Subject: One-tip robot for bead enrichment

Hello,

We make sample preparation kits for sequencing laboratories and sell them through dealers. Our customers still enrich their template beads by hand, and results vary from person to person. We need a small bench robot that does it with one pipette tip, moving magnetic beads and washes between the wells of one strip and ending in a collection tube. We expect to sell 800 a year.

It must take what laboratories already have: flat-bottomed 8-well strips (9 mm pitch, wells 8.3 mm across and 11 mm high), universal 300 microlitre tips (51 mm long, mouth 5.3 mm, rim 7.2 mm) and 0.2 mL PCR tubes. The operator fits a fresh tip for each run without touching it.

It should draw 300 microlitres, work at up to 0.3 bar, and leave no more than 10 microlitres in a well. Beads must be held aside in either end well within three minutes, and released again. The tip should get from the tube to the far well in three seconds. If it strikes something, it must give way below 2 N.

It stands under a shelf: at most 280 mm wide, 360 deep and 250 high, and 6 kg, so that one person can carry it. It runs on 100 to 240 V through a C14 inlet and draws about 30 W. It is wiped with 70 % alcohol. A spilled strip must not reach anything live, and IEC 61010-1 applies. The stop key must work even if the software hangs.

Dealers' technicians do the service. They must be able to change the wearing part of the air side without taking the housing off.

Our works cost target is 900 dollars, with tooling spread over five years.

Regards,
Product management

# The design

**One line, two driven axes**

The tip has to visit eight wells and one tube. If all of them stand in one line across the machine, a traverse and a lift are enough. A table moving in two directions would need one more motor, which the 900 dollar target doesn't welcome. The line runs from the tube at x = -55 to the last well, and I give the tip 115 mm of travel.

My first thought is a bridge over the deck. The shelf rules it out. The operator presses the arm onto a tip standing in a post whose top is 91 mm above the bench. Arm and tip together are 99.5 mm tall, so lifting them clear takes 190.5 mm. A carriage with its lift motor is another 71 mm, which makes 261.5 mm before any housing. So the drives go behind a wall, and only a slim beam comes through a slot into an open recess.

That slot is also where splashes could get in, so I want it low. A straight lift of 25 mm with a beam 8 mm thick needs at least 33 mm. If the beam rocks about the front traverse rod instead, it sweeps only about 21 mm at the wall, from 60.5 to 81.8 mm above the bench. The slot can be 28 mm high, and the lift needs no guides of its own. The tip is 127 mm in front of the rod, so 11.5 degrees raises it by 127 × sin 11.5° = 25 mm, and it strays less than 1 mm fore and aft.

**Driving the line**

Three seconds for 115 mm is 38 mm/s. A screw of 2 mm lead would have to turn 19 times a second. A 20-tooth pulley on a 2 mm belt moves 40 mm a turn, so I run at 100 mm/s with 2.5 turns a second. Raising and lowering the tip at 14 degrees a second take 0.8 s each, and at 60 mm/s the whole move would last 108 / 60 + 2 × 0.8 = 3.4 s. Half of a small stepper's 0.18 N m on a 6.4 mm radius gives 14 N. The moving parts come to an estimated 0.42 kg; friction and gentle acceleration need about 2 N.

The carriage is milled aluminium on two hardened 8 mm rods, 52 mm apart, in plain plastic bushes. With 5 N in the middle of a 214 mm span, one rod bends 5 × 214³ / (48 × 210,000 × 201) = 0.02 mm.

A stepper with a threaded rotor stands on the carriage and works the rocker's tail, 28 mm from the rod. At 40 N it gives 1.1 N m. The arm (0.04 kg at 110 mm) and the rocker with its cradle (0.11 kg at about 50 mm) need 0.1 N m. That puts about 4 N on the screw, which should hold without a brake; this has to be tested with the current off.

**An arm that lets go**

Picking up tips by machine would need a stroke longer than the 51 mm tip. The arm therefore lifts off by hand. Its 4 mm pin lies in two open notches, and its heel leans on a thumb screw that trims the tip fore and aft. Weight alone hardly holds it there, so a small magnet in the heel draws it onto the screw with an estimated 20 N mm. The arm's weight adds about 2 and the tube up to 4. The tip is 22 mm from the pin, so the arm yields at up to 26 / 22 = 1.2 N.

This only works with a light arm. I mill it from acetal, about 35 g, and leave the pump on the rear panel, joined to it by a thin tube.

**Beads and the last drops**

Moving the magnets would take another motor. I fix one at each end of the tray's slot and let the tip push the strip. The strip slides 9.7 mm from magnet to magnet, so one end well touches a pole while the other is 9.7 mm away.

The slot leans 10 degrees towards the user. Each well then has a lowest edge at its front, and the tip comes down 1.3 mm in front of the middle of the floor. The lift's stop lies 6 mm of tip travel below the normal bottom, so the stored height can be set freely.

**Moving air**

A glass syringe of 4.61 mm bore displaces 16.7 microlitres per millimetre: 300 microlitres take 18 mm, and the stroke is 25. At 0.3 bar the plunger carries 16.7 × 0.03 = 0.5 N; with seal friction I allow 10 N. The lift's actuator, rated at 40 N here, serves again, so there is one type to buy.

Upright, the pump's 42 mm frame would not fit between the power supply and the main board, which leave 22 mm. It lies level above them. Its open side faces a hatch, so a technician can undo the hatch's two screws and the retainer's two, pull the tube's adapter off, and take the syringe out from behind.

**Housing, spills and heat**

The shell carries the recess, tray nest, screw bosses and drain skirt. Formed sheet would need most of these glued on. Five years make 4,000 shells, enough to carry a mould, so it is flame-retardant ABS with 3.5 mm walls and drafted sides. The wall slot takes a side core. Parts that would each need another mould are milled or turned, and the brackets are laser cut and folded.

The chassis is one folded steel sheet, floor and rear panel together. At 2 mm it weighs 0.107 m² × 2 × 7.85 = 1.7 kg; 3 mm would add 0.8 kg and break the mass limit.

Four spring clips push the tray into one corner of its nest. Their openings let liquid through the deck, so a skirt surrounds them and leads it out through the floor. A second bar crosses the nest, with four clips that this tray doesn't use. Air enters through slots under the main board and leaves through louvres in the hatch, without a fan.

**Wires that move, and wires that must not**

The lift's leads end in a connector on the carriage. From there a ribbon rolls on the gantry's bridge at a radius of 10 mm. Mains and 24 V wires are tied down apart, so a loose live end reaches neither the low-voltage side nor the carriage. The stop key has its own core to a latch that switches off all three motor drivers without the controller.

**Putting it together**

Supply, earth and main board go into the chassis first, then the mask and the finished gantry, then inlet and pump. The shell comes down over them with keypad and deck fittings already on. Its lead and air tube are joined through the hatch. The cradle goes in through the slot last, followed by the arm.

**Check against the brief**

- Size: met, 246 × 320 × 221 mm over the side screws' heads, where 280 × 360 × 250 are allowed.
- Mass: met at an estimated 5.4 kg against 6, to be weighed.
- Strips and tips: met. The 8.3 mm wells stand in an 8.6 mm slot; the tip's 7.2 mm rim enters a 7.6 mm bore, and its 5.3 mm mouth goes over a 5.2 mm guide.
- Tubes: the hole is 6.2 mm, to be tried with the tubes that laboratories use.
- Tip fitted untouched: met only in part. The arm takes the tip from its post, but the operator first has to stand it there. The instructions have it set there with clean tweezers, which has to be tried.
- 300 microlitres: met, with 417 in the full stroke.
- 0.3 bar: met for pump force; the joints have to be leak tested.
- 10 microlitres left: to be tested.
- Beads held in three minutes: to be tested. Release is by the 9.7 mm slide.
- Three seconds: to be timed. Crossing, raising and lowering take 108 / 100 + 2 × 0.8 = 2.7 s, which leaves 0.3 s for starting and stopping.
- Yield below 2 N: 1.2 N by estimate when the tip comes down on something, to be tested. Missed sideways: the arm doesn't give way along the traverse, which can push with up to 26 N. Before release the cradle must be made to give way sideways too, below 2 N at the tip but not under the push that the strip needs, which may cost some accuracy. The traverse must stop from 100 mm/s before that give is used up. The model doesn't have these changes yet: it lacks both the cradle's sideways give and the stop that goes with it.
- Mains and inlet: met, with a C14 inlet and a supply for 100 to 240 V. The 30 W are to be tested; the supply is rated at 50 W.
- Alcohol, spills, IEC 61010-1 and the stop key: to be tested.
- Syringe change from behind: met.
- Works cost: not costed. Parts, labour and a 4,000th of the tooling must be added up against the 900 dollars before release. Two driven axes, fixed magnets, one actuator type and a single large mould serve it.

Weak spots that stay open: the rocker has only 0.1 mm of end play, about as much as the parts scatter, so some will need fitting by hand unless its gap in the carriage is widened and shimmed. The plunger's button and the barrel's flange have 0.1 mm of play each, together 3.3 microlitres at each reversal, which the controller must make up for. The thumb screw has no stop and can be screwed right out; it must be given one. The main board relies on a keyed plug against reversed polarity, and needs a diode in case the lead itself is wired wrongly.

design.py (build123d, millimetres) builds the pieces and their assembly, and ends with product, the parts list, where each made piece names the folder of its shop programs. Its other words: bodies: what moves as one, the first standing still; joins: how the copies of a body hold; joints: a tree, each at 0 in the pose drawn; after: joints that move first; holds_by: the pair that keeps a setting, or hand, or load; lifts_off: kept on by its weight, or free to be pulled out; stops: copies that meet at the end of a range; loops: pins that close a linkage; couples: gears, screws, belts and cables; springs: their two ends; cables: drawn only; order: each copy with the way it comes from, and how far; show: about six seconds of the product at work; along: threaded on before the wire is fixed; in_place: wound, tied or threaded where it sits; yearly: how many are made in a year; spec: the ratings, loads, sizes and flows of such a product; drives: what moves each axis; tools: tool points with their payload; unit: two parts of one bought reducer or screw. Part 1 of 4:

FILE: design.py
"""A one-tip bead enrichment robot with traverse, rocking lift, lift-off arm and syringe pump."""

import functools
import math

from build123d import *


LOW = (Align.CENTER, Align.CENTER, Align.MIN)
HIGH = (Align.CENTER, Align.CENTER, Align.MAX)
CLEAR = {2.5: 2.9, 3: 3.4, 4: 4.5, 5: 5.5}  # clearance holes by thread
PITCH = {2.5: 0.45, 3: 0.5, 4: 0.7, 5: 0.8, 6: 1}
CLINCH = {3: (4.2, 6.3, 1.5), 4: (5.4, 7.9, 2)}  # self-clinching nuts by thread: hole, across and high
LEAD_IN = 0.4  # chamfer at the mouth of a seat

# Shell
SHELL_W, SHELL_D, WALL = 240, 320, 3.5
SKIRT_Z = 8  # lower rim, on the feet
SIDE_DRAFT, REAR_LEAN = 1, 5
PANEL_FOOT, PANEL_TILT = (10, 174), 31  # y and z where the front's sweep runs into the flat of the panel
RIDGE_Z, RIDGE_FALL, RIDGE_Y, RIDGE_LEAN = 221, 4.5, 94, 12  # arched crest behind the panel
ROOF_Z, ROOF_FALL = 213.5, 8  # lower arch behind the crest
SIDE_STEP = 1.5
SIDE_SWEEPS = (((-165, 45), (0, 82), (170, 97)), ((-90, 120), (40, 154), (170, 162)))  # arcs of the two steps in each side
EDGE_R = 2
DECK_Z = 33
RECESS_W, RECESS_Y, RECESS_DRAFT, RECESS_R, DECK_R = 193, -7.5, 1.5, 10, 3
SLOT_X, SLOT_Z, SLOT_R = (-66.5, 74.5), (59, 87), 2
NEST_ALONG, NEST_ACROSS, NEST_DEEP, NEST_DRAFT = ((-41.5, 71.5), (-113, -32)), ((-24, 53.5), (-132, -12)), 4, 2  # cross-shaped nest: x and y of each bar
REAR_OPENING_W, REAR_OPENING_Z = 206, 194
SIDE_SCREW_Y, SIDE_SCREW_Z = 139, 18
RIB_T, RIB_SPAN, RIB_TOP, RIB_DRAFT, RIB_LEAD_IN = 1.8, 6.4, 100, 0.5, 5  # a rib each side of a side screw leads the chassis in and bears on it
REAR_PAD_W = 10  # a pad under each screw that holds the top of the rear panel
DECK_POSTS = [(x, y) for x in (-89, 89) for y in (-120, -30)]
BOSS_D, BOSS_PILOT, BOSS_DRAFT = 6.4, 2.3, 1  # for 2.9 mm thread-forming screws
POST_COUNTERBORE = (3.4, 10)  # it keeps the deck posts' cores short
DRAIN = ((-41, -138), (78, -138), (78, -11), (36, -11), (36, -95), (-41, -95))  # a skirt round the deck clips leads spills out through the floor
DRAIN_T, DRAIN_R, DRAIN_GAP = 1.4, 4, 1
CUP_D, CUP_Z, CUP_WALL = 6.4, 18, 2  # a closed cup under the collection tube
ROOF_CLIPS, ROOF_BOSS_L = ((4, 104, 90), (-46, 104, 90), (-92, 102, 0)), 9  # x, y and turn: two hold the panel's lead, one the air tube

# Panel: x, and s up the slope from the overlay's lower edge
OVERLAY_W, OVERLAY_H, OVERLAY_R, FILM_T = 143, 74, 1, 0.125
KEY_W, KEY_H, KEY_R, KEY_PITCH, KEY_ROWS = 13.5, 10, 2.5, 16.8, (16.6, 33.7)
KEYS = [(k * KEY_PITCH, KEY_ROWS[1]) for k in (-1.5, -0.5, 0.5, 1.5)] + [(k * KEY_PITCH, KEY_ROWS[0]) for k in (-1.5, 1.5)]
WINDOW_W, WINDOW_H, WINDOW_S = 36, 15, 53.5
PANEL_SCREWS = [(x, s) for x in (-39, 39) for s in (12, 37)]
KEY_POCKET, KEY_HOLE, KEYPAD_STANDOFF_L = 0.8, 4.5, 6  # the film lies on a switch's stem, over a pocket: about 2 N in all
FILM_FRAME_T, FILM_FREE = 0.375, 9  # a frame holds the film level with the stems, and leaves it free this far round each
PANEL_SINK, SUNK_HEAD_D = 7.2, 6.72  # the screws' heads lie under the panel's face
PANE_W, PANE_H, PANE_T, PANE_PLAY = 41, 20, 1, 0.4  # it lies flush in the shell and backs the film

# Deck clips: the point of the nest wall that each one's middle stands at, the way it presses, the hole that it is screwed by, and how many lie on it
CLIP_W, CLIP_T, CLIP_BEND_R, CLIP_SEAT_Z, CLIP_FOOT, CLIP_HOLES = 12, 0.3, 1.2, 19, 15, (6.5, 11)
CLIP_KNEE_Z, CLIP_FLARE, CLIP_LIP, CLIP_PRELOAD, CLIP_OPENING = 32.5, 55, 4, 2, 5.5
CLIP_STAND = 0.5  # a clip's face stands this far inside the nest's wall
CLIPS = [((-32.5, NEST_ALONG[1][0]), 90, 1, 0), ((NEST_ALONG[0][1] - CLIP_STAND - CLIP_HOLES[0], NEST_ALONG[1][0]), 90, 1, 1),
         ((NEST_ALONG[0][1], NEST_ALONG[1][0] + CLIP_STAND + CLIP_HOLES[1]), 180, 0, 0), ((NEST_ALONG[0][1], -41), 180, 1, 0),
         ((-14.5, NEST_ACROSS[1][0]), 90, 1, 0), ((NEST_ACROSS[0][1] - CLIP_STAND - CLIP_HOLES[1], NEST_ACROSS[1][0]), 90, 0, 0),
         ((NEST_ACROSS[0][1], NEST_ACROSS[1][0] + CLIP_STAND + CLIP_HOLES[0]), 180, 1, 1), ((NEST_ACROSS[0][1], -19), 180, 1, 0)]

# Tray and strip
WELL_Y = -83  # the line that the tip serves
TRAY_L, TRAY_W, TRAY_T, TRAY_R = 112.5, 80.5, 12.3, 3
SHELF_W, SHELF_L, SHELF_DEEP, SHELF_R, NOTCH_L, NOTCH_W, NOTCH_DEEP = 10, 34.5, 6, 2.2, 5.5, 1, 0.4
STRIP_X, STRIP_LEAN, STRIP_SLOT_L, STRIP_SLOT_W, STRIP_SLOT_DEEP = 17, 10, 82.6, 8.6, 7.3
STRIP_FLOOR_Y = WELL_Y + 1.5  # the tip meets a well's floor near its front edge
WELLS, WELL_PITCH, WELL_D, WELL_BORE, WELL_H, WELL_FLOOR = 8, 9, 8.3, 6.8, 11, 1  # ANSI/SLAS 4 well pitch
MAGNET, MAGNET_EDGE, MAGNET_SPAN = (5, 10, 10), 0.3, 86  # a pole faces each end well: 75 mT at its far wall
MAGNET_SEAT, MAGNET_GRIP, MAGNET_POCKET_R = 10.8, 0.04, 1.6  # pressed in from below

# Tip loader
LOADER_X, LOADER_Y, LOADER_W, LOADER_T, LOADER_R, LOADER_EDGE_R = -55, (-123, -17), 24.5, 7, 5, 2
TUBE_HOLE = 6.2  # 0.2 mL PCR tube
POST_Y, POST_D, POST_H, POST_BORE, POST_SPIGOT, POST_SPIGOT_L, POST_GRIP = -113, 11.5, 51, 7.6, 9, 6.5, 0.025  # the bore takes a universal 300 microlitre tip
POST_THROAT, POST_SEAT = 5.4, 16.5  # the step that the tip's collar stands on
LOADER_SCREWS_Y, LOADER_TAP_DEEP, LOADER_DRILL_DEEP = (-98, -35), 4.8, 5.6

# Air line fittings on the recess wall
PORT_X, PORT_Z, PORT_HEAD_D, PORT_HEAD_L, PORT_NECK_D, PORT_NECK_L, PORT_CHAMFER = -78.5, 135, 16, 5, 14, 7, 1.2
PORT_STEM_D, PORT_STEM_L, PORT_BORE_END, PORT_OUTLET, PORT_SPOT_D, PORT_SPOT_DEEP, PORT_TAP_DEEP = 10, 10, 5, 3.5, 6, 1, 4.5
AIR_BORE, BARB_D, BARB_BORE, BARB_L, BARB_HEX, BARB_THREAD_L = 1.5, 2, 1.2, 5, (4.5, 2.5), 3
TUBE_CLIP_Z, TUBE_CLIP_HOLE, TUBE_D = 131, 5, 2.5
TUBE_LOOP_W, TUBE_LOOP_T, TUBE_LOOP_SPAN, TUBE_LOOP_STAND, TUBE_LOOP_ROOT = 4.5, 1, 14, 15.5, 6
TUBE_CLIP_FEET, TUBE_CLIP_SLIT = (8, 9, 1.5), 1  # the wall's hole holds the slit shut to less than half the tube
TUBE_CLIP_BARB = (3, 6, 4)  # across at its point and at its shoulder, and long

# Cradle: y and z from the rocker's pivot, x from the middle of the beam
PIVOT_Y, PIVOT_Z = 44, 46
BEAM_W, BEAM_Z = 20, (17, 25)
FORK_W, FORK_GAP, FORK_X, FORK_Y, FORK_Z = 23, 17, -1.5, (-111, -60), (13, 26.5)
LUG_Y, LUG_Z, CRADLE_R, HOOK_R, HOOK_Z, HOOK_RAMP = (-64, -57), 4, 3.2, 3, 25, 30
PIN_Y, PIN_Z, PIN_D, PIN_L, NOTCH_PLAY, NOTCH_FLARE = -105, 24, 4, 24, 0.1, 10
FLANGE_Y, FLANGE_Z, TONGUE_Y, TONGUE_Z = (-41, -36), 34.5, -30, 21
CRADLE_SCREW_X, CRADLE_SCREW_Z = 5.5, 31.2
TRIM_Z, TRIM_HEAD_D, TRIM_HEAD_T, TRIM_L, TRIM_TRAVEL = 9.5, 12, 2.5, 10, 0.8
TRIM_SPRING_D, TRIM_SPRING_WIRE = 4.6, 0.5

# Arm: y and z from its pin
ARM_W, ARM_EDGE_R = 16.4, 1
NOSE_Y, NOSE_Z = -43, (18.5, 32)
LEG_Y, KNEE_Z = (-10, 8), -5
HEEL_Y, HEEL_Z = 34, (-17, 1)
ARM_BACK_R, ARM_INSIDE_R, ARM_CORNER_R = 8, 3.2, 1.5
HEEL_MAGNET, HEEL_MAGNET_Z, HEEL_MAGNET_SUNK = (4, 3), -12.5, 0.5  # it draws the heel onto the thumb screw with about 20 N mm; the tube pulls with 4 at most
FITTING_Y = WELL_Y - PIVOT_Y - PIN_Y
ARM_BORE, FITTING_SHANK_L, FITTING_GRIP, ELBOW_THREAD, ELBOW_TAP_DEEP = 4.2, 6.5, 0.04, 5, 6.5
FITTING_RINGS, FITTING_GROOVE = (1.6, 3.6), (0.8, 0.15)  # grooves in the shank that the arm's acetal fills
SEAL_CORD, SEAL_SEAT = 1, (7.4, 0.8)  # O-ring under the elbow, squeezed by a fifth
FITTING_COLLAR_D, FITTING_COLLAR_T, FITTING_L, CONE_L, CONE_D = 6, 1.5, 17, 15, (5.3, 4.5)  # socket of a universal 300 microlitre tip
GUIDE_END, GUIDE_PLAY, FITTING_NOSE_D = 12, 0.05, 2.3  # down from the tip's mouth; the steel only steadies the tip
TIP_SEAL_BORE, TIP_SEAL_DOWN, TIP_SEAL_GROOVE = 3.5, 3, (3.55, 1.3)  # an O-ring seals and holds the tip with about 8 N, squeezed by a fifth
TIP_L, TIP_WALL, TIP_RIM, TIP_COLLAR_D, TIP_POINT_L, TIP_WAIST, TIP_ORIFICE = 51, 0.35, (7.2, 1.5), (6.3, 6), 12, 3.6, 0.5  # 355 microlitres under the fitting
ELBOW_RISE, ELBOW_NUT_D, ELBOW_NUT_Y, ELBOW_BARB_Y, ELBOW_RIBS, ELBOW_RIB = 22, 11, (2, 8), 13, 8, (0.7, 1.4)

# Chassis
SHEET_T, BEND_R, SHEET_CORNER_R = 2, 2, 3
PAN_W, PAN_Y, PAN_FLANGE_Z, PAN_NOSE_Y = 230, (-144, 148), 25, -153  # 1.2 clear of the shell each side
FEET = [(x, y) for x in (-100, 100) for y in (-135, 135)]
REAR_Y, REAR_W, REAR_H, REAR_FLANGE, REAR_FLANGE_S = 155.5, 209, 200, 15, (35, 188)  # 1 clear of the shell

# On the rear panel: x, and s up its slope
VENT_W, VENT_L, VENT_PITCH, VENTS, VENTS_AT = 3, 24, 8, 12, (-46, 33)  # air comes in under the main board; nothing is open over the supply or the inlet
LOUVRE, LOUVRE_PITCH, LOUVRES = (50, 9, 5), 13, 4  # long, wide and high; air leaves by the hatch, through hoods that open downward
SUPPLY_AT, INLET_AT, EARTH_AT, MAIN_BOARD_AT = (58, 56.5), (22, 122), (90, 124), (-53, 95)
INLET_CUT = (47.5, 27.5)  # IEC 60320 C14 inlet with fuse and switch
PUMP_AT = (46, 162)  # the end of the pump's frame, on the syringe's axis
HATCH_OPENING = (((-86, -29), (124, 182)), ((-86, 12), (150, 174)))  # x and s of each bar: room for fingers round the panel's plug and the barrel, narrow over the pump's frame
HATCH, HATCH_SCREWS_X = (((-90, -25), (120, 185)), ((-97, 22), (148, 176))), (-92, 17)
TIE_POST_L, TIE_POST_HOLE, MAINS_TIE_POST, DC_TIE_POST = 16, 7.1, (96.5, 116), (9, 88.5)  # clinched standoffs that the wires are tied to
REAR_SCREWS = [(x, 192) for x in (-60, 60)]  # they hold the panel's top to the shell

# Gantry and slot mask
GANTRY_W, GANTRY_Y, GANTRY_FOOT, CHEEK_Z, BRIDGE_Y, BRIDGE_Z = 214, (32, 114), 18, 66, 87, 80  # width inside the cheeks, height under the bridge
GANTRY_SCREW_X, GANTRY_SCREW_Y, DRIVER_NOTCH_W = 97, 42, 8
MOTOR_PAD = (38, 36)
ROD_D, ROD_L, ROD_SPAN, ROD_PLAY, GROOVE_D, GROOVE_W = 8, 224, 52, 0.05, 6, 0.75  # grooves for DIN 6799 size 6
ROD_FLOAT = 0.2  # between each outer clip and its cheek, for the bends' scatter
TIP_TRAVEL = (-57, 58)  # from the collection tube to a pitch past the last well
BELT_Y, BELT_Z, MOTOR_X, TENSION_SLOT = 105, 65.5, -84, (-6, 2)  # slid in, the idler gives 12 of slack; a flange takes 8
RIBBON_Y, RIBBON_CLAMP_X, RIBBON_BIGHT_X = 93, 15, 85  # the lift's ribbon rolls on the bridge; the middle of its bight at the right end of the travel
MASK_W, MASK_Y, MASK_Z, MASK_FOOT_Y = 200, 26, 89, 6
MASK_SCREWS = [(-85, 13), (85, 13)]

# Carriage: y and z from the rocker's pivot
CARRIAGE_W, LUG_R, ROOF, ROCKER_GAP = 42, 9, (24, 30), 22.1  # ROOF: the plate that carries the lift actuator
BAY_W, BAY_Y, BAY_R = 30, (11, 45), 4.2
LINK_Y, LINK_Z = 28, 4.6  # the clevis pin, with the cradle level; the lock nut is then 1.4 under the roof
CLAMP_W, CLAMP_H, CLAMP_T, CLAMP_SCREW_Z, CLAMP_TAP = 20, 19, 4, 6.5, (5, 6.5)
TRAVERSE_FLAG_Y, TRAVERSE_FLAG_L, LIFT_FLAG, LIFT_SENSOR_Y = 26, 35, (-2.5, 17), 0
LEAD_POST_Y, LEAD_POST_W, LEAD_POST_Z, LEAD_POST_SCREWS_Z = 36.5, 11, (8.5, 92), (12.5, 20.5)
POST_HEAD, LEAD_SOCKET_AT = (-9, 62), (-2.2, 77)  # y from the post's middle, and z
POST_ARM_Z, POST_SHELF_Y, POST_SHELF_Z, POST_SHELF_X, POST_CLAMP_X = 44, (7.5, 26), 55, 6, 12

# Rocker
ROCKER_W, ROCKER_FRONT, ROCKER_BACK_Y, ROCKER_ARCH_Z = 20, 8, 3, (46, 54)  # it arches over the mask
TAIL_Y, TAIL_H, TAIL_T, TAIL_ROOT_Y, TAIL_SLOT_W, TAIL_SLOT_Y = 33, 12, 3.8, 20, 4.05, 26
LIFT_MOST = 11.5  # 25 mm at the tip

# Pump: x from the motor's end of the frame, z from its open face
FRAME_L, FRAME_W, FRAME_H, PUMP_AXIS_Z, STROKE = 75, 42, 30, 15, 25
CHANNEL_W, CHANNEL_DEEP, CHANNEL_R, CHANNEL_END = 16, 23, 3.2, 4
FRAME_SCREWS = [(x, y) for x in (-66, -10) for y in (-17.5, 17.5)]
PUMP_CLIP_AT = (-32, -19)  # a P-clip on the back keeps the actuator's lead away from the carriage
PLATE_W, PLATE_H, PLATE_SCREW_Y, HEAD_RELIEF = 44, 29.6, 17.5, (5, 3)
DOWEL, DOWEL_DEEP, DOWEL_RISE, DOWEL_PLAY, PILOT_PLAY = (3, 8), 5.5, 9, 0.02, 0.05  # dowels and pilot put the lead screw within 0.1 of the channel's middle
DOWEL_SLOT_L, DOWEL_SLOT_PLAY = 4, 0.05  # the second dowel only keeps the plate from turning: its slot points at the first
BLOCK_L, BLOCK_TOP_Z, BLOCK_PLAY, BLOCK_R, BLOCK_LIP, BLOCK_FLAG_X, FLAG_SLOT_W = 24, 8, 0.25, 3.5, 4, 12, 5
FRAME_TAP, SYRINGE_PLAY = (7, 8.5), 0.1  # depth of thread and of drill
INSERT, INSERT_HOLE_DEEP, INSERT_PILOT_L, INSERT_BITE = (5.6, 8), 8.5, 1.5, 0.04  # the M4 heat-set insert's hole and length
RETAINER_X, RETAINER_L, RETAINER_W, RETAINER_T, RETAINER_SCREW_Y, RETAINER_BAY_W = -67.5, 23, 12, 3, 8, 26
SYRINGE_BORE, SYRINGE_D, SYRINGE_L, SYRINGE_CAP = 4.61, 9, 44, (12, 4)  # 500 microlitres in 30 mm
LUER_D, LUER_L, LUER_TAPER, LUER_GRIP_L, LUER_GRIP, ADAPTER_L = 4, 7.5, 0.06, 6, 0.02, 10  # ISO 80369-7 cone
PLUNGER_D, PLUNGER_L, PLUNGER_BUTTON = 3, 46, (8, 3)

# Boards
BOARD_T, BOARD_R, STANDOFF_L, BOARD_HOLE, PIN_HOLE = 1.6, 2, 8, 3.2, 0.95
MAIN_BOARD = (96, 90)
MAIN_BOARD_HOLES = [(x, y) for x in (-43.5, 43.5) for y in (-40.5, 40.5)]
SOCKETS = {"traverse": (7, -25, 28, 0), "lift": (7, 0, 28, 0), "pump": (7, 25, 28, 0), "panel": (8, -5, 33, 0), "power": (2, 42, -25, 90)}  # ways, x, y, turn; the panel's is on the back
PANEL_BOARD_W, PANEL_BOARD_S, PANEL_SOCKET, LCD_RISE = 90, (5, 72), (8, 32.5, 48, 0), 1.2

# Bought units
MOTOR_S, MOTOR_L, MOTOR_HOLES, MOTOR_PILOT, MOTOR_SHAFT, MOTOR_FLAT = 35, 34, 26, (22, 2), (5, 22), (4.5, 15)  # NEMA 14
ACTUATOR_S, ACTUATOR_L, ACTUATOR_HOLES, SCREW_D, SCREW_L, SCREW_LEAD, SCREW_STUD = 28, 32, 23, 6, 57, 2, 8  # NEMA 11
BELT_PITCH, BELT_W, BELT_TEETH, BELT_BACK, BELT_LAND, PULLEY_TEETH = 2, 6, 200, 0.376, 0.254, 20  # GT2
BELT_TOOTH = ((-0.68, 0), (-0.481, 0.471), (-0.216, 0.706), (0.216, 0.706), (0.481, 0.471), (0.68, 0))
PULLEY_OD, PULLEY_FACE, PULLEY_FLANGE, PULLEY_HUB, IDLER_L = 12.22, 7, (16, 1), 7, 9
BUSH_OD, BUSH_L, BUSH_FLANGE = 10, 10, (15, 1)
CLEVIS_S, CLEVIS_L, LOCK_NUT_T = 8, 16, 2  # DIN 71752 G 4 x 8
SENSOR_W, SENSOR_H, SENSOR_T, SENSOR_SLOT, SENSOR_BEAM, SENSOR_HOLES = 13.4, 16, 6, 6, 2, ((-4, 13), (4, 13))
SUPPLY, SUPPLY_HOLES, SUPPLY_STEP, TERMINAL_PITCH = (99, 82, 30), (74, 62), 17, 9.5
LCD, LCD_PINS, LCD_PITCH, LCD_LEDGE = (45, 24, 2.8), 12, 2.54, 2.5
SWITCH_H, XH_PITCH, XH_MATED = 10, 2.5, 9.8
LEAD_SOCKET, LEAD_SOCKET_Z, LEAD_PLUG_Z, LEAD_SOCKET_PLAY = (20.5, 5.8), (-9, 6), (-15, -2), 0.2  # JST SM, seven ways
P_CLIP_D, P_CLIP_W, P_CLIP_T, P_CLIP_LEG = 4, 8, 1, 4.5
MOTOR_LEAD_D, SENSOR_LEAD_D, PANEL_LEAD_D = 4, 2.6, 4.2  # four cores, three and eight; the P-clips squeeze the last by 0.2
MAINS_WIRE_D, DC_WIRE_D = 1.8, 1.6
EYE_TIE, PLAIN_TIE = (3.6, 1.2, (6.4, 8.8, 4.6)), (2.5, 1, (5, 4.7, 3.6))  # cable ties: the strap's width and thickness, and the head
TIE_EYE_HOLE, TIE_EYE_T, INLET_TIE_GAP = 4.4, 1.8, 5
RIBBON_CORES, RIBBON_PITCH, RIBBON_T, RIBBON_SQUEEZE, RIBBON_SCREW_Y = 7, 1.27, 1, 0.1, 8.5  # a high-flex ribbon, and its clamp

TIP_X, LIFT_POSE = -38.5, 5


def tan(degrees):
    return math.tan(math.radians(degrees))


def sin(degrees):
    return math.sin(math.radians(degrees))


def cos(degrees):
    return math.cos(math.radians(degrees))


def middle(span):
    return (span[0] + span[1]) / 2


def extent(span):
    return span[1] - span[0]


def block(x, y, z, mode=Mode.ADD):
    """A box between two values each of x, y and z, in the part being built."""
    with Locations((middle(x), middle(y), middle(z))):
        Box(extent(x), extent(y), extent(z), mode=mode)


def corners(sketch, *points):
    """The sketch's vertices that lie nearest to these points."""
    return [sketch.vertices().sort_by_distance(Vector(p))[0] for p in points]


def tapped(d, thread, drilled):
    """Blind tapped holes at the current locations, going down from z = 0."""
    Cylinder(d / 2, thread, align=HIGH, mode=Mode.SUBTRACT)
    Cylinder((d - PITCH[d]) / 2, drilled, align=HIGH, mode=Mode.SUBTRACT)


def turned(outline):
    """A solid of revolution about z from (radius, z) corners."""
    with BuildPart() as piece:
        with BuildSketch(Plane.XZ):
            with BuildLine():
                Polyline(*outline, close=True)
            make_face()
        revolve(axis=Axis.Z)
    return piece.part


def square(side):
    """The corners of a square about the origin."""
    return [(x * side / 2, y * side / 2) for x in (-1, 1) for y in (-1, 1)]


def spot(place, *point):
    """Where a point of a placed piece lies."""
    return (place * Pos(*point)).position


FLIP = Rot(180, 0, 0)
FLOOR_Z = SKIRT_Z + SHEET_T
PANEL = Plane(origin=(0, *PANEL_FOOT), x_dir=(1, 0, 0), z_dir=(0, -sin(PANEL_TILT), cos(PANEL_TILT)))
REAR = Plane(origin=(0, REAR_Y, SKIRT_Z), x_dir=(1, 0, 0), z_dir=(0, -cos(REAR_LEAN), -sin(REAR_LEAN)))  # the rear panel's outside; z points in
NEST_Z = DECK_Z - NEST_DEEP
TRAY_X, TRAY_Y = NEST_ALONG[0][0] + TRAY_L / 2, NEST_ALONG[1][1] - TRAY_W / 2


def recess_wall(z):
    """The recess's back wall at height z, its normal pointing at the user."""
    return Plane(origin=(0, RECESS_Y + (z - DECK_Z) * tan(SIDE_DRAFT), z), x_dir=(1, 0, 0), z_dir=(0, -cos(SIDE_DRAFT), sin(SIDE_DRAFT)))


def clip_seat(wall, way, hole, layer):
    """Where a deck clip stands: its foot's top, under its face; x points into the nest."""
    return Pos(*wall, CLIP_SEAT_Z - layer * CLIP_T) * Rot(0, 0, way) * Pos(CLIP_STAND, 0, 0)


def arch_radius(fall):
    """Of a top that falls so far from its middle to its sides."""
    return (SHELL_W / 2 - 4 * SIDE_STEP) ** 2 / (2 * fall)


def roof_clip_seat(x, y, turn):
    """A P-clip hangs under a boss of the roof."""
    clip = Pos(x, y) * Rot(0, 0, turn) * FLIP
    ceiling = ROOF_Z - WALL - (clip * P_CLIP_HOLE).position.X ** 2 / (2 * arch_radius(ROOF_FALL))
    return Pos(0, 0, ceiling - ROOF_BOSS_L) * clip


CLIP_SCREWS = [(clip_seat(*clip) * Pos(CLIP_HOLES[clip[2]], 0, 0)).position for clip in CLIPS if not clip[3]]
P_CLIP_HOLE = Pos(P_CLIP_D / 2 + P_CLIP_LEG, 0)
ROOF_SEATS = [roof_clip_seat(*clip) for clip in ROOF_CLIPS]
ROOF_SCREWS = [seat * P_CLIP_HOLE for seat in ROOF_SEATS]


# ---------------------------------------------------------------- shell


@functools.cache
def shell_loaf(inset):
    """The housing's swept front, crest and roof, wider than the housing, inset by a wall or by nothing."""
    inward = Vector(sin(PANEL_TILT), -cos(PANEL_TILT))
    chord = Vector(-SHELL_D / 2, SKIRT_Z) - Vector(PANEL_FOOT)
    radius = chord.dot(chord) / (2 * chord.dot(inward))
    centre = Vector(PANEL_FOOT) + inward * radius
    foot = Vector(PANEL_FOOT) + inward * inset
    lip = (centre.X - math.sqrt((radius - inset) ** 2 - (SKIRT_Z - centre.Y) ** 2), SKIRT_Z)
    crest_y, rear_y = RIDGE_Y - inset, SHELL_D / 2 - inset
    crest = (crest_y - 1, foot.Y + (crest_y - 1 - foot.X) * tan(PANEL_TILT))
    under = ROOF_Z - 3 * ROOF_FALL
    with BuildPart() as loaf:
        for crown, fall, front in ((RIDGE_Z, RIDGE_FALL, True), (ROOF_Z, ROOF_FALL, False)):
            with BuildPart():
                with BuildSketch(Plane.YZ):
                    with BuildLine():
                        if front:
                            RadiusArc(lip, foot, radius - inset)
                            toe = crest[0] + (crest[1] - under) * tan(RIDGE_LEAN)
                            Polyline(foot, crest, (toe, under), (toe, SKIRT_Z), lip)
                        else:
                            Polyline((crest[0], SKIRT_Z), (rear_y, SKIRT_Z), (rear_y - (crest[1] - SKIRT_Z) * tan(REAR_LEAN), crest[1]), crest, close=True)
                    make_face()
                extrude(amount=SHELL_W / 2 + 1, both=True)
                arch = arch_radius(fall)
                with Locations((0, 0, crown - arch)):
                    Cylinder(arch - inset, 2 * SHELL_D, rotation=(90, 0, 0), mode=Mode.INTERSECT)
    return loaf.part


def shell_tier(inset, steps):
    """The loaf between two drafted sides that stand so many steps in."""
    half = SHELL_W / 2 - inset - steps * SIDE_STEP
    lean = (RIDGE_Z + WALL - SKIRT_Z) * tan(SIDE_DRAFT)
    with BuildPart() as tier:
        add(shell_loaf(inset))
        with BuildSketch(Plane.XZ):
            Polygon((-half, SKIRT_Z), (half, SKIRT_Z), (half - lean, RIDGE_Z + WALL), (lean - half, RIDGE_Z + WALL), align=None)
        extrude(amount=SHELL_D, both=True, mode=Mode.INTERSECT)
        if not inset:
            sides = [f for f in tier.faces().filter_by(GeomType.PLANE) if abs(f.normal_at().X) > 0.9]
            fillet([e for f in sides for e in f.edges() if e.center().Z > SKIRT_Z + 1], EDGE_R)
        if steps < len(SIDE_SWEEPS):
            sweep_points = [(y, z - inset) for y, z in SIDE_SWEEPS[steps]]
            with BuildSketch(Plane.YZ):
                with BuildLine():
                    ThreePointArc(*sweep_points)
                    Polyline(sweep_points[2], (SHELL_D, 0), (-SHELL_D, 0), sweep_points[0])
                make_face()
            extrude(amount=SHELL_W, both=True, mode=Mode.INTERSECT)
    return tier.part


def shell_recess(grown):
    """The work recess with the nest in its deck, grown by a wall or by nothing."""
    half, back, rise = RECESS_W / 2 + grown, RECESS_Y + grown, RIDGE_Z - DECK_Z + grown
    with BuildPart() as recess:
        with BuildSketch(Plane.XZ):
            spread = half + rise * tan(RECESS_DRAFT)
            Polygon((-half, DECK_Z - grown), (half, DECK_Z - grown), (spread, RIDGE_Z), (-spread, RIDGE_Z), align=None)
        extrude(amount=SHELL_D, both=True)
        with BuildSketch(Plane.YZ):
            Polygon((-SHELL_D + 1, 0), (back - DECK_Z * tan(SIDE_DRAFT), 0), (back + rise * tan(SIDE_DRAFT), RIDGE_Z + grown), (-SHELL_D + 1, RIDGE_Z + grown), align=None)
        extrude(amount=SHELL_W, both=True, mode=Mode.INTERSECT)
        fillet([e for e in recess.edges() if e.center().Y > -SHELL_D / 4 and abs(e.tangent_at().Z) > 0.9], RECESS_R + grown)
        fillet([e for e in recess.faces().sort_by(Axis.Z)[0].edges() if e.center().Y > 2 - SHELL_D], DECK_R + grown)
        with BuildSketch(Plane.XY.offset(NEST_Z - grown)) as nest:
            for x, y in (NEST_ALONG, NEST_ACROSS):
                with Locations((middle(x), middle(y))):
                    Rectangle(extent(x) + 2 * grown, extent(y) + 2 * grown)
        extrude(amount=NEST_DEEP + 1, taper=-NEST_DRAFT)
    return recess.part


@functools.cache
def shell_outside():
    with BuildPart() as outside:
        for steps in range(len(SIDE_SWEEPS) + 1):
            add(shell_tier(0, steps))
        add(shell_recess(0), mode=Mode.SUBTRACT)
        rim = [e for e in outside.edges() if abs(e.center().X) < RECESS_W / 2 + WALL * 2 and e.center().Z > DECK_Z - 0.1 and e.center().Y < PANEL_FOOT[0]]
        front = [f for f in outside.faces().filter_by(GeomType.CYLINDER) if f.area > OVERLAY_W * KEY_H * 2][0]
        fillet([e for e in rim if any(e.is_same(k) for k in front.edges())], EDGE_R)
    return outside.part


def drain_outline(grown):
    """The inside of the drain skirt's rim, or a line so far outside it."""
    with BuildSketch() as outline:
        Polygon(*DRAIN, align=None)
        fillet(outline.vertices(), DRAIN_R)
        if grown:
            offset(amount=grown)
    return outline.sketch


def drain_skirt():
    with BuildPart() as skirt:
        for grown, taper, mode in ((DRAIN_T, -BOSS_DRAFT, Mode.ADD), (0, BOSS_DRAFT, Mode.SUBTRACT)):
            with BuildSketch(Plane.XY.offset(SKIRT_Z)):
                add(drain_outline(grown))
            extrude(amount=DECK_Z - SKIRT_Z, taper=taper, mode=mode)
    return skirt.part


def side_ribs():
    """They meet the top of the chassis' flanges, and run up into the first step of each side."""
    wall, knee = SHELL_W / 2 - WALL, SKIRT_Z + RIB_LEAD_IN
    face = [(PAN_W / 2 + (PAN_FLANGE_Z - z) * tan(RIB_DRAFT), z) for z in (knee, RIB_TOP)]
    with BuildPart() as ribs:
        with BuildSketch(*[Plane.XZ.offset(way * RIB_SPAN / 2 - SIDE_SCREW_Y) for way in (-1, 1)]):
            Polygon((wall, SKIRT_Z), (wall + 1, SKIRT_Z), (wall + 1, RIB_TOP), *face[::-1], align=None)
            mirror(about=Plane.YZ)
        extrude(amount=RIB_T / 2, both=True)
    return ribs.part


@functools.cache
def shell_room():
    """The hollow inside, with the bosses, ribs, cup and drain skirt standing into it."""
    bosses = [(p.X, p.Y, CLIP_SEAT_Z, NEST_Z - WALL) for p in CLIP_SCREWS] + [(x, y, FLOOR_Z, DECK_Z - WALL) for x, y in DECK_POSTS]
    bosses += [(*screw.position, screw.position.Z + ROOF_BOSS_L) for screw in ROOF_SCREWS]
    cup = DECK_Z - CUP_Z
    with BuildPart() as room:
        for steps in range(len(SIDE_SWEEPS) + 1):
            add(shell_tier(WALL, steps))
        add(shell_recess(WALL), mode=Mode.SUBTRACT)
        for x, y, low, high in bosses:
            with Locations((x, y, low)):
                Cone(BOSS_D / 2, BOSS_D / 2 + (high - low + 1) * tan(BOSS_DRAFT), high - low + 1, align=LOW, mode=Mode.SUBTRACT)
                Cone(BOSS_PILOT / 2 + 0.05, BOSS_PILOT / 2 + 0.05 - (high - low + 1) * tan(BOSS_DRAFT / 2), high - low + 1, align=LOW)
        with Locations(*[(*post, FLOOR_Z) for post in DECK_POSTS]):
            Cone(POST_COUNTERBORE[0] / 2 + POST_COUNTERBORE[1] * tan(BOSS_DRAFT), POST_COUNTERBORE[0] / 2, POST_COUNTERBORE[1], align=LOW)
        with Locations((LOADER_X, WELL_Y, CUP_Z - CUP_WALL)):
            Cone(CUP_D / 2 + CUP_WALL, CUP_D / 2 + CUP_WALL + cup * tan(BOSS_DRAFT), cup, align=LOW, mode=Mode.SUBTRACT)
        with Locations(*[REAR.location * Pos(*at) for at in REAR_SCREWS]):
            Box(REAR_PAD_W, 4 * REAR_PAD_W, WALL, align=HIGH, mode=Mode.SUBTRACT)
        for rib in (drain_skirt(), side_ribs()):
            add(rib, mode=Mode.SUBTRACT)
    return room.part


def panel_pocket(x, s, w, h, r, deep):
    """A pocket in the sloping panel with its walls along the pull; seen square to the panel, w by h is clear."""
    shift = deep * tan(PANEL_TILT)
    at = PANEL.from_local_coords((x, s + shift / 2, 0))
    with BuildPart() as pocket:
        with BuildSketch(Plane.XY.offset(at.Z - h)):
            with Locations((at.X, at.Y)):
                RectangleRounded(w, (h + shift) * cos(PANEL_TILT), r)
        extrude(amount=2 * h, taper=-SIDE_DRAFT)
        if deep < WALL:
            split(bisect_by=PANEL.offset(-deep))
    return pocket.part


def shell_openings():
    """What is formed from above: the keys' pockets, the display's window and seat, the collection tube's cup and the deck clips' openings."""
    pockets = [(*key, KEY_W - 1, KEY_H - 1, KEY_R - 0.5, KEY_POCKET) for key in KEYS]
    pockets += [(0, WINDOW_S, WINDOW_W, WINDOW_H, OVERLAY_R, WALL), (0, WINDOW_S, PANE_W + PANE_PLAY, PANE_H + PANE_PLAY, OVERLAY_R, PANE_T)]
    cup = DECK_Z - CUP_Z + 1
    with BuildPart() as openings:
        for pocket in pockets:
            add(panel_pocket(*pocket))
        with Locations((LOADER_X, WELL_Y, CUP_Z)):
            Cone(CUP_D / 2, CUP_D / 2 + cup * tan(BOSS_DRAFT), cup, align=LOW)
        for clip in CLIPS:
            with BuildSketch(Plane(clip_seat(*clip[:3], 0)).offset(WALL)):
                with Locations((CLIP_STAND - CLIP_OPENING / 2, 0)):
                    Rectangle(CLIP_OPENING, CLIP_W + 0.6)
            extrude(amount=DECK_Z - CLIP_SEAT_Z, taper=-SIDE_DRAFT)
    return openings.part


def shell_slot():
    """The slot in the recess's back wall, which a side core forms."""
    with BuildPart() as slot:
        with BuildSketch(Plane.XZ.offset(-RECESS_Y - 2 * WALL)):
            with Locations((middle(SLOT_X), middle(SLOT_Z))):
                RectangleRounded(extent(SLOT_X), extent(SLOT_Z), SLOT_R)
        extrude(amount=3 * WALL, taper=-SIDE_DRAFT)
    return slot.part


def shell_rear_opening():
    with BuildPart() as opening:
        with BuildSketch(Plane.XZ.offset(-SHELL_D / 2 - 1)) as outline:
            top = REAR_OPENING_W / 2 - REAR_OPENING_Z * tan(SIDE_DRAFT)
            Polygon((-REAR_OPENING_W / 2, 0), (REAR_OPENING_W / 2, 0), (top, REAR_OPENING_Z), (-top, REAR_OPENING_Z), align=None)
            fillet(outline.vertices().group_by(Axis.Y)[-1], RECESS_R / 2)
        extrude(amount=SHELL_D / 2 - RIDGE_Y - 2 * RECESS_R)
    return opening.part


SIDE_SEATS = [Pos(side * SHELL_W / 2, SIDE_SCREW_Y, SIDE_SCREW_Z) * Rot(0, side * 90, 0) for side in (-1, 1)]
REAR_SEATS = [REAR.location * Pos(*at, (REAR_Y - SHELL_D / 2) * cos(REAR_LEAN)) * FLIP for at in REAR_SCREWS]
SHELL_HOLES = [  # drilled after moulding: the mouth (z points out of the shell), diameter, countersink
    *[(PANEL.location * Pos(x, s), CLEAR[3], PANEL_SINK) for x, s in PANEL_SCREWS],
    *[(PANEL.location * Pos(x, s), KEY_HOLE, 0) for x, s in KEYS],
    (recess_wall(PORT_Z).location * Pos(PORT_X, 0), PORT_STEM_D + 0.2, 0),
    (recess_wall(TUBE_CLIP_Z).location, TUBE_CLIP_HOLE, 0),
    *[(Pos(LOADER_X, y, DECK_Z), CLEAR[3], 0) for y in LOADER_SCREWS_Y],
    *[(seat, CLEAR[4], 0) for seat in SIDE_SEATS],
    *[(seat, CLEAR[3], 0) for seat in REAR_SEATS],
]


def make_shell():
    with BuildPart() as shell:
        add(shell_outside())
        for hollow in (shell_room(), shell_openings(), shell_slot(), shell_rear_opening()):
            add(hollow, mode=Mode.SUBTRACT)
        for mouth, d, sink in SHELL_HOLES:
            with Locations(mouth):
                if sink:
                    CounterSinkHole(d / 2, sink / 2, WALL + 1, 90)
                else:
                    Cylinder(d / 2, 2 * WALL + 4, mode=Mode.SUBTRACT)
    return shell.part


# ---------------------------------------------------------------- panel


def film_blank(thickness):
    with BuildPart() as film:
        with BuildSketch():
            with Locations((0, OVERLAY_H / 2)):
                RectangleRounded(OVERLAY_W, OVERLAY_H, OVERLAY_R)
        extrude(amount=thickness)
    return film.part


def make_overlay():
    """One closed, wipeable film over keys and display; its print is left off."""
    return film_blank(FILM_T)


def key_field():
    """The corners of the free film: a bar over the upper row of keys, and a leg over each lower key."""
    outer, inner = KEYS[-1][0] + FILM_FREE, KEYS[-1][0] - FILM_FREE
    foot, knee, top = KEY_ROWS[0] - FILM_FREE, KEY_ROWS[1] - FILM_FREE, KEY_ROWS[1] + FILM_FREE
    right = [(inner, knee), (inner, foot), (outer, foot), (outer, top)]
    return right + [(-x, s) for x, s in right[::-1]]


def make_film_frame():
    """It carries the film clear of the keys' rims, on a span so wide that a press hardly stretches it."""
    with BuildPart() as frame:
        add(film_blank(FILM_FRAME_T))
        with BuildSketch() as windows:
            Polygon(*key_field(), align=None)
            fillet(windows.vertices(), KEY_R)
            with Locations((0, WINDOW_S)):
                RectangleRounded(WINDOW_W, WINDOW_H, OVERLAY_R)
        extrude(amount=FILM_FRAME_T, mode=Mode.SUBTRACT)
    return frame.part


def make_key_spacer():
    """The adhesive layer that seals film and frame to the shell, over the screws' heads and the pane's seam; it is open over each key and over the display."""
    with BuildPart() as spacer:
        add(film_blank(FILM_T))
        with BuildSketch():
            with Locations((0, WINDOW_S)):
                RectangleRounded(WINDOW_W, WINDOW_H, OVERLAY_R)
            with Locations(*KEYS):
                RectangleRounded(KEY_W, KEY_H, KEY_R)
        extrude(amount=FILM_T, mode=Mode.SUBTRACT)
    return spacer.part


def make_display_pane():
    with BuildPart() as pane:
        with BuildSketch():
            RectangleRounded(PANE_W, PANE_H, OVERLAY_R)
        extrude(amount=PANE_T)
    return pane.part


# ---------------------------------------------------------------- deck


def make_deck_clip():
    """A leaf spring: a foot under the nest, a leg that presses on the tray, and a lip that leads the tray in."""
    knee = CLIP_KNEE_Z - CLIP_SEAT_Z
    r = CLIP_BEND_R + CLIP_T / 2
    with BuildPart() as clip:
        with BuildLine(Plane.XZ) as path:
            lip = (-CLIP_T / 2 - CLIP_LIP * sin(CLIP_FLARE), knee + CLIP_LIP * cos(CLIP_FLARE))
            FilletPolyline((CLIP_FOOT, -CLIP_T / 2), (-CLIP_T / 2, -CLIP_T / 2), (-CLIP_T / 2, knee), lip, radius=r)
        with BuildSketch(Plane.YZ.offset(CLIP_FOOT)):
            with Locations((0, -CLIP_T / 2)):
                Rectangle(CLIP_W, CLIP_T)
        sweep(path=path.line)
        with Locations(*[(x, 0, 0) for x in CLIP_HOLES]):
            Cylinder(3.1 / 2, 1, mode=Mode.SUBTRACT)
    return clip.part


STRIP_SEAT = Pos(STRIP_X - TRAY_X, STRIP_FLOOR_Y - TRAY_Y, TRAY_T - STRIP_SLOT_DEEP) * Rot(STRIP_LEAN, 0, 0)  # in the tray
MAGNETS = [(STRIP_X - TRAY_X + side * MAGNET_SPAN / 2, STRIP_FLOOR_Y - TRAY_Y - STRIP_SLOT_DEEP / 2 * tan(STRIP_LEAN)) for side in (-1, 1)]


def tray_shelf():
    """The calibration shelf, at the front left corner."""
    with BuildSketch() as shelf:
        with Locations((-TRAY_L / 2, -TRAY_W / 2)):
            RectangleRounded(2 * SHELF_W, 2 * SHELF_L, SHELF_R)
    return shelf.sketch


def magnet_pocket():
    """Its flat sides grip the magnet's poles, and its round corners the magnet's edges."""
    with BuildSketch() as pocket:
        RectangleRounded(MAGNET[0] - 2 * MAGNET_GRIP, MAGNET[1] + MAGNET_POCKET_R, MAGNET_POCKET_R)
    return pocket.sketch


def make_tray():
    with BuildPart() as tray:
        with BuildSketch():
            RectangleRounded(TRAY_L, TRAY_W, TRAY_R)
        extrude(amount=TRAY_T)
        with BuildSketch(Plane.XY.offset(TRAY_T)):
            add(tray_shelf())
        extrude(amount=-SHELF_DEEP, mode=Mode.SUBTRACT)
        with BuildSketch(Plane.XY.offset(TRAY_T - SHELF_DEEP)):  # the notch that the tip is set to
            with Locations((-TRAY_L / 2, WELL_Y - TRAY_Y)):
                SlotOverall(2 * NOTCH_L, NOTCH_W)
        extrude(amount=-NOTCH_DEEP, mode=Mode.SUBTRACT)
        with BuildSketch(Plane(STRIP_SEAT)):
            SlotOverall(STRIP_SLOT_L, STRIP_SLOT_W)
        extrude(amount=TRAY_T, mode=Mode.SUBTRACT)
        with BuildSketch():
            with Locations(*MAGNETS):
                add(magnet_pocket())
        extrude(amount=MAGNET_SEAT, mode=Mode.SUBTRACT)
    return tray.part


def make_magnet():
    """Its poles lie along x; z = 0 is its top."""
    with BuildPart() as magnet:
        Box(*MAGNET, align=HIGH)
        chamfer(magnet.edges(), MAGNET_EDGE)
    return magnet.part


def make_strip():
    """Eight flat-bottomed wells, with a square tab at the left and a round one at the right."""
    half = (WELLS - 1) * WELL_PITCH / 2
    with BuildPart() as strip:
        with GridLocations(WELL_PITCH, 1, WELLS, 1):
            Cylinder(WELL_D / 2, WELL_H, align=LOW)
        block((-half, half), (-1, 1), (WELL_H / 2, WELL_H - 1))
        with Locations((-half - WELL_D / 2, 0, WELL_H - 1)):
            Box(WELL_PITCH, 5, 1, align=HIGH)
        with Locations((half + WELL_D / 2, 0, WELL_H - 1)):
            Cylinder(2.5, 1, align=HIGH)
        with Locations((0, 0, WELL_FLOOR)), GridLocations(WELL_PITCH, 1, WELLS, 1):
            Cone(WELL_BORE / 2 - 0.2, WELL_BORE / 2, WELL_H - WELL_FLOOR, align=LOW, mode=Mode.SUBTRACT)
    return strip.part


def make_loader_base():
    centre = middle(LOADER_Y)
    with BuildPart() as base:
        with BuildSketch():
            RectangleRounded(LOADER_W, extent(LOADER_Y), LOADER_R)
        extrude(amount=LOADER_T)
        fillet(base.edges().group_by(Axis.Z)[-1], LOADER_EDGE_R)
        for y, d in ((POST_Y, POST_SPIGOT), (WELL_Y, TUBE_HOLE)):
            with Locations((0, y - centre, LOADER_T)):
                CounterSinkHole(d / 2, d / 2 + LEAD_IN, counter_sink_angle=90)
        with Locations(*[Pos(0, y - centre) * FLIP for y in LOADER_SCREWS_Y]):
            tapped(3, LOADER_TAP_DEEP, LOADER_DRILL_DEEP)
    return base.part


def make_loader_post():
    """A tip stands on the step in its bore, and is fully on its cone when the arm meets the rim."""
    bore, throat, spigot, outer, seat = POST_BORE / 2, POST_THROAT / 2, POST_SPIGOT / 2 + POST_GRIP, POST_D / 2, POST_H - POST_SEAT
    with BuildPart() as post:
        with BuildSketch(Plane.XZ):
            with BuildLine():
                Polyline((throat, -POST_SPIGOT_L), (spigot - LEAD_IN, -POST_SPIGOT_L), (spigot, LEAD_IN - POST_SPIGOT_L), (spigot, 0), (outer, 0),
                         (outer, POST_H - LEAD_IN), (outer - LEAD_IN, POST_H), (bore + LEAD_IN, POST_H), (bore, POST_H - LEAD_IN),
                         (bore, seat), (throat, seat - (bore - throat) / tan(59)), close=True)
            make_face()
        revolve(axis=Axis.Z)
    return post.part


BARB_SEATS = [Pos(0, 0, -PORT_STEM_L) * FLIP, Pos(PORT_NECK_D / 2 - PORT_SPOT_DEEP, 0, PORT_OUTLET) * Rot(0, 90, 0)]  # in the port: inside and outside


def make_wall_port():
    """A bulkhead elbow, tapped for a barb at the end of its stem and one in the side of its neck."""
    with BuildPart() as port:
        Cylinder(PORT_STEM_D / 2, PORT_STEM_L, align=HIGH)
        chamfer(port.edges().sort_by(Axis.Z)[0], 0.7)
        Cylinder(PORT_NECK_D / 2, PORT_NECK_L, align=LOW)
        with Locations((0, 0, PORT_NECK_L)):
            Cylinder(PORT_HEAD_D / 2, PORT_HEAD_L, align=LOW)
        chamfer(port.edges().sort_by(Axis.Z)[-1], PORT_CHAMFER)
        with Locations(BARB_SEATS[0]):
            tapped(3, PORT_TAP_DEEP, PORT_STEM_L + PORT_BORE_END)
        with Locations(BARB_SEATS[1]):
            Cylinder(PORT_SPOT_D / 2, PORT_SPOT_DEEP, align=LOW, mode=Mode.SUBTRACT)
            tapped(3, PORT_TAP_DEEP, PORT_NECK_D / 2 - PORT_SPOT_DEEP)
    return port.part


def barb_outline(z):
    """From its root at z to its bore: a barb for the air tube."""
    return [(0.4 * BARB_D, z), (0.4 * BARB_D, z + BARB_L / 2), (BARB_D / 2, z + BARB_L / 2), (0.4 * BARB_D, z + BARB_L), (BARB_BORE / 2, z + BARB_L)]


def make_barb():
    """z = 0 seats on the port, with the gasket that the hexagon carries."""
    flats, high = BARB_HEX
    with BuildPart() as barb:
        with BuildSketch():
            RegularPolygon(flats / 2, 6, major_radius=False)
            Circle(BARB_BORE / 2, mode=Mode.SUBTRACT)
        extrude(amount=high)
        add(turned([(BARB_BORE / 2, -BARB_THREAD_L), (3 / 2, -BARB_THREAD_L), (3 / 2, high), *barb_outline(high)]))
    return barb.part

def make_tube_clip():
    """A push-mount nylon loop. Each end has a foot and half of the barbed stem, so that it is shut round the tube once it is in the wall."""
    point, shoulder, long = TUBE_CLIP_BARB
    with BuildPart() as clip:
        with BuildSketch(Plane.YZ):
            with BuildLine():
                for side in (-1, 1):
                    ThreePointArc((side * TUBE_LOOP_ROOT / 2, 0), (side * TUBE_LOOP_SPAN / 2, TUBE_LOOP_STAND / 2), (0, TUBE_LOOP_STAND))
                Line((-TUBE_LOOP_ROOT / 2, 0), (TUBE_LOOP_ROOT / 2, 0))
            make_face()
            offset(amount=-TUBE_LOOP_T, mode=Mode.SUBTRACT)
        extrude(amount=TUBE_LOOP_W / 2, both=True)
        Box(*TUBE_CLIP_FEET, align=LOW)
        Cylinder(TUBE_CLIP_HOLE / 2 - 0.1, WALL + 0.1, align=HIGH)
        with Locations((0, 0, -WALL - 0.1)):
            Cone(point / 2, shoulder / 2, long, align=HIGH)
        with Locations((0, 0, TUBE_CLIP_FEET[2])):
            Box(TUBE_CLIP_FEET[0], TUBE_CLIP_SLIT, TUBE_LOOP_STAND, align=HIGH, mode=Mode.SUBTRACT)
    return clip.part


# ---------------------------------------------------------------- cradle and arm


def cradle_side():
    """The cradle from the side: flange, beam, lug, cheek and hook."""
    shoulder = (PIN_Y + PIN_D, FORK_Z[1])
    dip = (shoulder[0] - (FORK_Z[1] - HOOK_Z) / tan(HOOK_RAMP), HOOK_Z)
    with BuildSketch() as side:
        with BuildLine():
            Polyline((TONGUE_Y, BEAM_Z[0]), (TONGUE_Y, FLANGE_Z), (FLANGE_Y[0], FLANGE_Z), (FLANGE_Y[0], BEAM_Z[1]), (FORK_Y[1], BEAM_Z[1]), shoulder, dip,
                     (FORK_Y[0], HOOK_Z), (FORK_Y[0], FORK_Z[0]), (LUG_Y[0], FORK_Z[0]), (LUG_Y[0], LUG_Z), (LUG_Y[1], LUG_Z), (LUG_Y[1], BEAM_Z[0]), close=True)
        make_face()
        fillet(corners(side, (FLANGE_Y[0], BEAM_Z[1]), (LUG_Y[0], FORK_Z[0]), (LUG_Y[1], BEAM_Z[0]), dip), CRADLE_R)
        fillet(corners(side, shoulder, (FORK_Y[0], HOOK_Z), (FORK_Y[0], FORK_Z[0])), HOOK_R)
    return side.sketch


def cradle_notch():
    """An open round notch whose sides flare, to lead the arm's pin in."""
    r = (PIN_D + NOTCH_PLAY) / 2
    root = Vector(r * cos(NOTCH_FLARE), -r * sin(NOTCH_FLARE))
    lip = root + Vector(tan(NOTCH_FLARE), 1) * 2 * PIN_D
    with BuildSketch() as notch:
        with Locations((PIN_Y, PIN_Z + NOTCH_PLAY / 2)):
            Circle(r)
            Polygon((-root.X, root.Y), (root.X, root.Y), (lip.X, lip.Y), (-lip.X, lip.Y), align=None)
    return notch.sketch


def cradle_gap():
    """From above: the gap between the cheeks."""
    with BuildSketch() as gap:
        with Locations((FORK_X, LUG_Y[0])):
            RectangleRounded(FORK_GAP, -FORK_Y[0], CRADLE_R, align=(Align.CENTER, Align.MAX))
    return gap.sketch


def cradle_step():
    """From above: the beam is narrower than the fork, and blends into it on the left."""
    with BuildSketch() as step:
        with Locations((-BEAM_W / 2, FORK_Y[1])):
            RectangleRounded(BEAM_W, -FORK_Y[0], HOOK_R, align=(Align.MAX, Align.MIN))
    return step.sketch


def make_cradle():
    left = FORK_X - FORK_W / 2
    with BuildPart() as cradle:
        with BuildSketch(Plane.YZ.offset(left)):
            add(cradle_side())
            add(cradle_notch(), mode=Mode.SUBTRACT)
        extrude(amount=FORK_W)
        for cut in (cradle_gap(), cradle_step()):
            extrude(cut, amount=FLANGE_Z, mode=Mode.SUBTRACT)
        block((-FORK_W, FORK_W), (FLANGE_Y[1], TONGUE_Y), (TONGUE_Z, FLANGE_Z), Mode.SUBTRACT)  # seat for the rocker
        with BuildSketch(Plane.XZ):
            with Locations((-CRADLE_SCREW_X, CRADLE_SCREW_Z), (CRADLE_SCREW_X, CRADLE_SCREW_Z)):
                Circle(CLEAR[3] / 2)
            with Locations((FORK_X, TRIM_Z)):
                Circle(3 / 2)
        extrude(amount=-LUG_Y[0], mode=Mode.SUBTRACT)
    return cradle.part


TRIM_SPRING_L = LUG_Y[0] - PIN_Y - HEEL_Y - TRIM_HEAD_T


def make_trim_spring():
    """It presses on the thumb screw's head, so that the setting stays."""
    with BuildPart() as spring:
        with BuildSketch():
            Circle(TRIM_SPRING_D / 2)
            Circle(TRIM_SPRING_D / 2 - TRIM_SPRING_WIRE, mode=Mode.SUBTRACT)
        extrude(amount=TRIM_SPRING_L)
    return spring.part


def arm_side():
    """The arm from the side: nose, leg and heel."""
    outline = [(NOSE_Y, NOSE_Z[0]), (LEG_Y[0], NOSE_Z[0]), (LEG_Y[0], KNEE_Z), (HEEL_Y, HEEL_Z[0]), (HEEL_Y, HEEL_Z[1]), (LEG_Y[1], HEEL_Z[1]), (LEG_Y[1], NOSE_Z[1]), (NOSE_Y, NOSE_Z[1])]
    with BuildSketch() as side:
        Polygon(*outline, align=None)
        fillet(corners(side, outline[1], outline[5]), ARM_INSIDE_R)
        fillet(corners(side, outline[6]), ARM_BACK_R)
        fillet(corners(side, *[outline[k] for k in (0, 2, 3, 4, 7)]), ARM_CORNER_R)
    return side.sketch


HEEL_POCKET = Pos(0, HEEL_Y, HEEL_MAGNET_Z) * Rot(-90, 0, 0)  # in the arm


def make_arm():
    with BuildPart() as arm:
        with BuildSketch(Plane.YZ):
            add(arm_side())
        extrude(amount=ARM_W / 2, both=True)
        fillet(arm.edges().group_by(Axis.X)[0] + arm.edges().group_by(Axis.X)[-1], ARM_EDGE_R)
        with Locations(Pos(ARM_W / 2, 0, 0) * Rot(0, 90, 0)):
            CounterSinkHole(PIN_D / 2, PIN_D / 2 + LEAD_IN, counter_sink_angle=90)
        with Locations((0, FITTING_Y, NOSE_Z[1])):  # air passage, tapped for the elbow
            tapped(ELBOW_THREAD, ELBOW_TAP_DEEP, extent(NOSE_Z))
            Cylinder(SEAL_SEAT[0] / 2, SEAL_SEAT[1], align=HIGH, mode=Mode.SUBTRACT)
        with Locations(HEEL_POCKET):
            Cylinder(HEEL_MAGNET[0] / 2 - MAGNET_GRIP, HEEL_MAGNET[1] + HEEL_MAGNET_SUNK, align=HIGH, mode=Mode.SUBTRACT)
    return arm.part


TIP_MOUTH_Z = CONE_L - FITTING_L  # these on the fitting
TIP_SEAL_Z = TIP_MOUTH_Z - TIP_SEAL_DOWN


def fitting_cone():
    """(radius, z) from the collar down: the guide that steadies the tip, and the nose that finds its mouth."""
    guide = [((CONE_D[0] + extent(CONE_D) * (TIP_MOUTH_Z - z) / CONE_L) / 2 - GUIDE_PLAY, z) for z in (-FITTING_COLLAR_T, TIP_MOUTH_Z - GUIDE_END)]
    return [*guide, (FITTING_NOSE_D / 2, -FITTING_L)]


def make_tip_fitting():
    """A hollow cone for the tip, grooved for its O-ring; its ringed shank is pressed into the arm up to the collar."""
    shank, bore = ARM_BORE / 2 + FITTING_GRIP, AIR_BORE / 2
    with BuildPart() as fitting:
        with BuildSketch(Plane.XZ):
            with BuildLine():
                Polyline((bore, FITTING_SHANK_L), (shank - LEAD_IN, FITTING_SHANK_L), (shank, FITTING_SHANK_L - 2 * LEAD_IN), (shank, 0),
                         (FITTING_COLLAR_D / 2, 0), (FITTING_COLLAR_D / 2, -FITTING_COLLAR_T), *fitting_cone(), (bore, -FITTING_L), close=True)
            make_face()
            with Locations(*[(shank, z) for z in FITTING_RINGS]):
                Rectangle(2 * FITTING_GROOVE[1], FITTING_GROOVE[0], align=(Align.CENTER, Align.MIN), mode=Mode.SUBTRACT)
            with Locations((TIP_SEAL_GROOVE[0] / 2, TIP_SEAL_Z)):
                Rectangle(SEAL_CORD, TIP_SEAL_GROOVE[1], align=(Align.MIN, Align.CENTER), mode=Mode.SUBTRACT)
        revolve(axis=Axis.Z)
    return fitting.part


def make_tip():
    """A disposable tip; z = 0 is its mouth."""
    mouth, seat, waist, orifice = CONE_D[0] / 2, CONE_D[1] / 2, TIP_WAIST / 2, TIP_ORIFICE / 2
    return turned([(mouth, 0), (TIP_RIM[0] / 2, 0), (TIP_RIM[0] / 2, -TIP_RIM[1]), (TIP_COLLAR_D[0] / 2, -TIP_RIM[1]), (TIP_COLLAR_D[1] / 2, -CONE_L), (seat + TIP_WALL, -CONE_L),
                   (waist + TIP_WALL, TIP_POINT_L - TIP_L), (2 * orifice, -TIP_L), (orifice, -TIP_L), (waist, TIP_POINT_L - TIP_L), (seat, -CONE_L)])


def luer_nut(length):
    """A lock ring with ribs for the fingers, standing on z = 0."""
    with BuildPart() as nut:
        Cylinder(ELBOW_NUT_D / 2 - ELBOW_RIB[0], length, align=LOW)
        with PolarLocations(ELBOW_NUT_D / 2 - ELBOW_RIB[0], ELBOW_RIBS):
            Box(2 * ELBOW_RIB[0], ELBOW_RIB[1], length, align=LOW)
    return nut.part


def make_elbow():
    """A Luer lock adapter with its elbow and barb; z = 0 seats on the arm."""
    with BuildPart() as elbow:
        Cylinder(ELBOW_THREAD / 2, 5, align=HIGH)
        with BuildSketch():
            RegularPolygon(4, 6, major_radius=False)
        extrude(amount=5)
        with Locations((0, 0, 5)):
            add(luer_nut(11))
            Cylinder(2.8, ELBOW_RISE - 5, align=LOW)
        with Locations((0, 0, ELBOW_RISE)):
            Sphere(3)
        with Locations(Pos(0, 0, ELBOW_RISE) * Rot(-90, 0, 0)):
            Cylinder(2.8, ELBOW_NUT_Y[0], align=LOW)
            with Locations((0, 0, ELBOW_NUT_Y[0])):
                add(luer_nut(extent(ELBOW_NUT_Y)))
            add(turned([(BARB_BORE / 2, ELBOW_BARB_Y - BARB_L), *barb_outline(ELBOW_BARB_Y - BARB_L)]))
            Cylinder(BARB_BORE / 2, ELBOW_BARB_Y, align=LOW, mode=Mode.SUBTRACT)
        with Locations((0, 0, -5)):
            Cylinder(AIR_BORE / 2, ELBOW_RISE + 5.7, align=LOW, mode=Mode.SUBTRACT)
    return elbow.part


# ---------------------------------------------------------------- chassis

SUPPLY_SCREWS = [(SUPPLY_AT[0] + x * SUPPLY_HOLES[1] / 2, SUPPLY_AT[1] + s * SUPPLY_HOLES[0] / 2) for x in (-1, 1) for s in (-1, 1)]
STANDOFFS = [(MAIN_BOARD_AT[0] + x, MAIN_BOARD_AT[1] + s) for x, s in MAIN_BOARD_HOLES]
PUMP_SCREWS = [(PUMP_AT[0] + x, PUMP_AT[1] + s) for x, s in FRAME_SCREWS]
HATCH_SCREWS = [(x, PUMP_AT[1]) for x in HATCH_SCREWS_X]
LOUVRES_AT = [middle(span) for span in HATCH_OPENING[0]]
TIE_POSTS = [MAINS_TIE_POST, DC_TIE_POST]
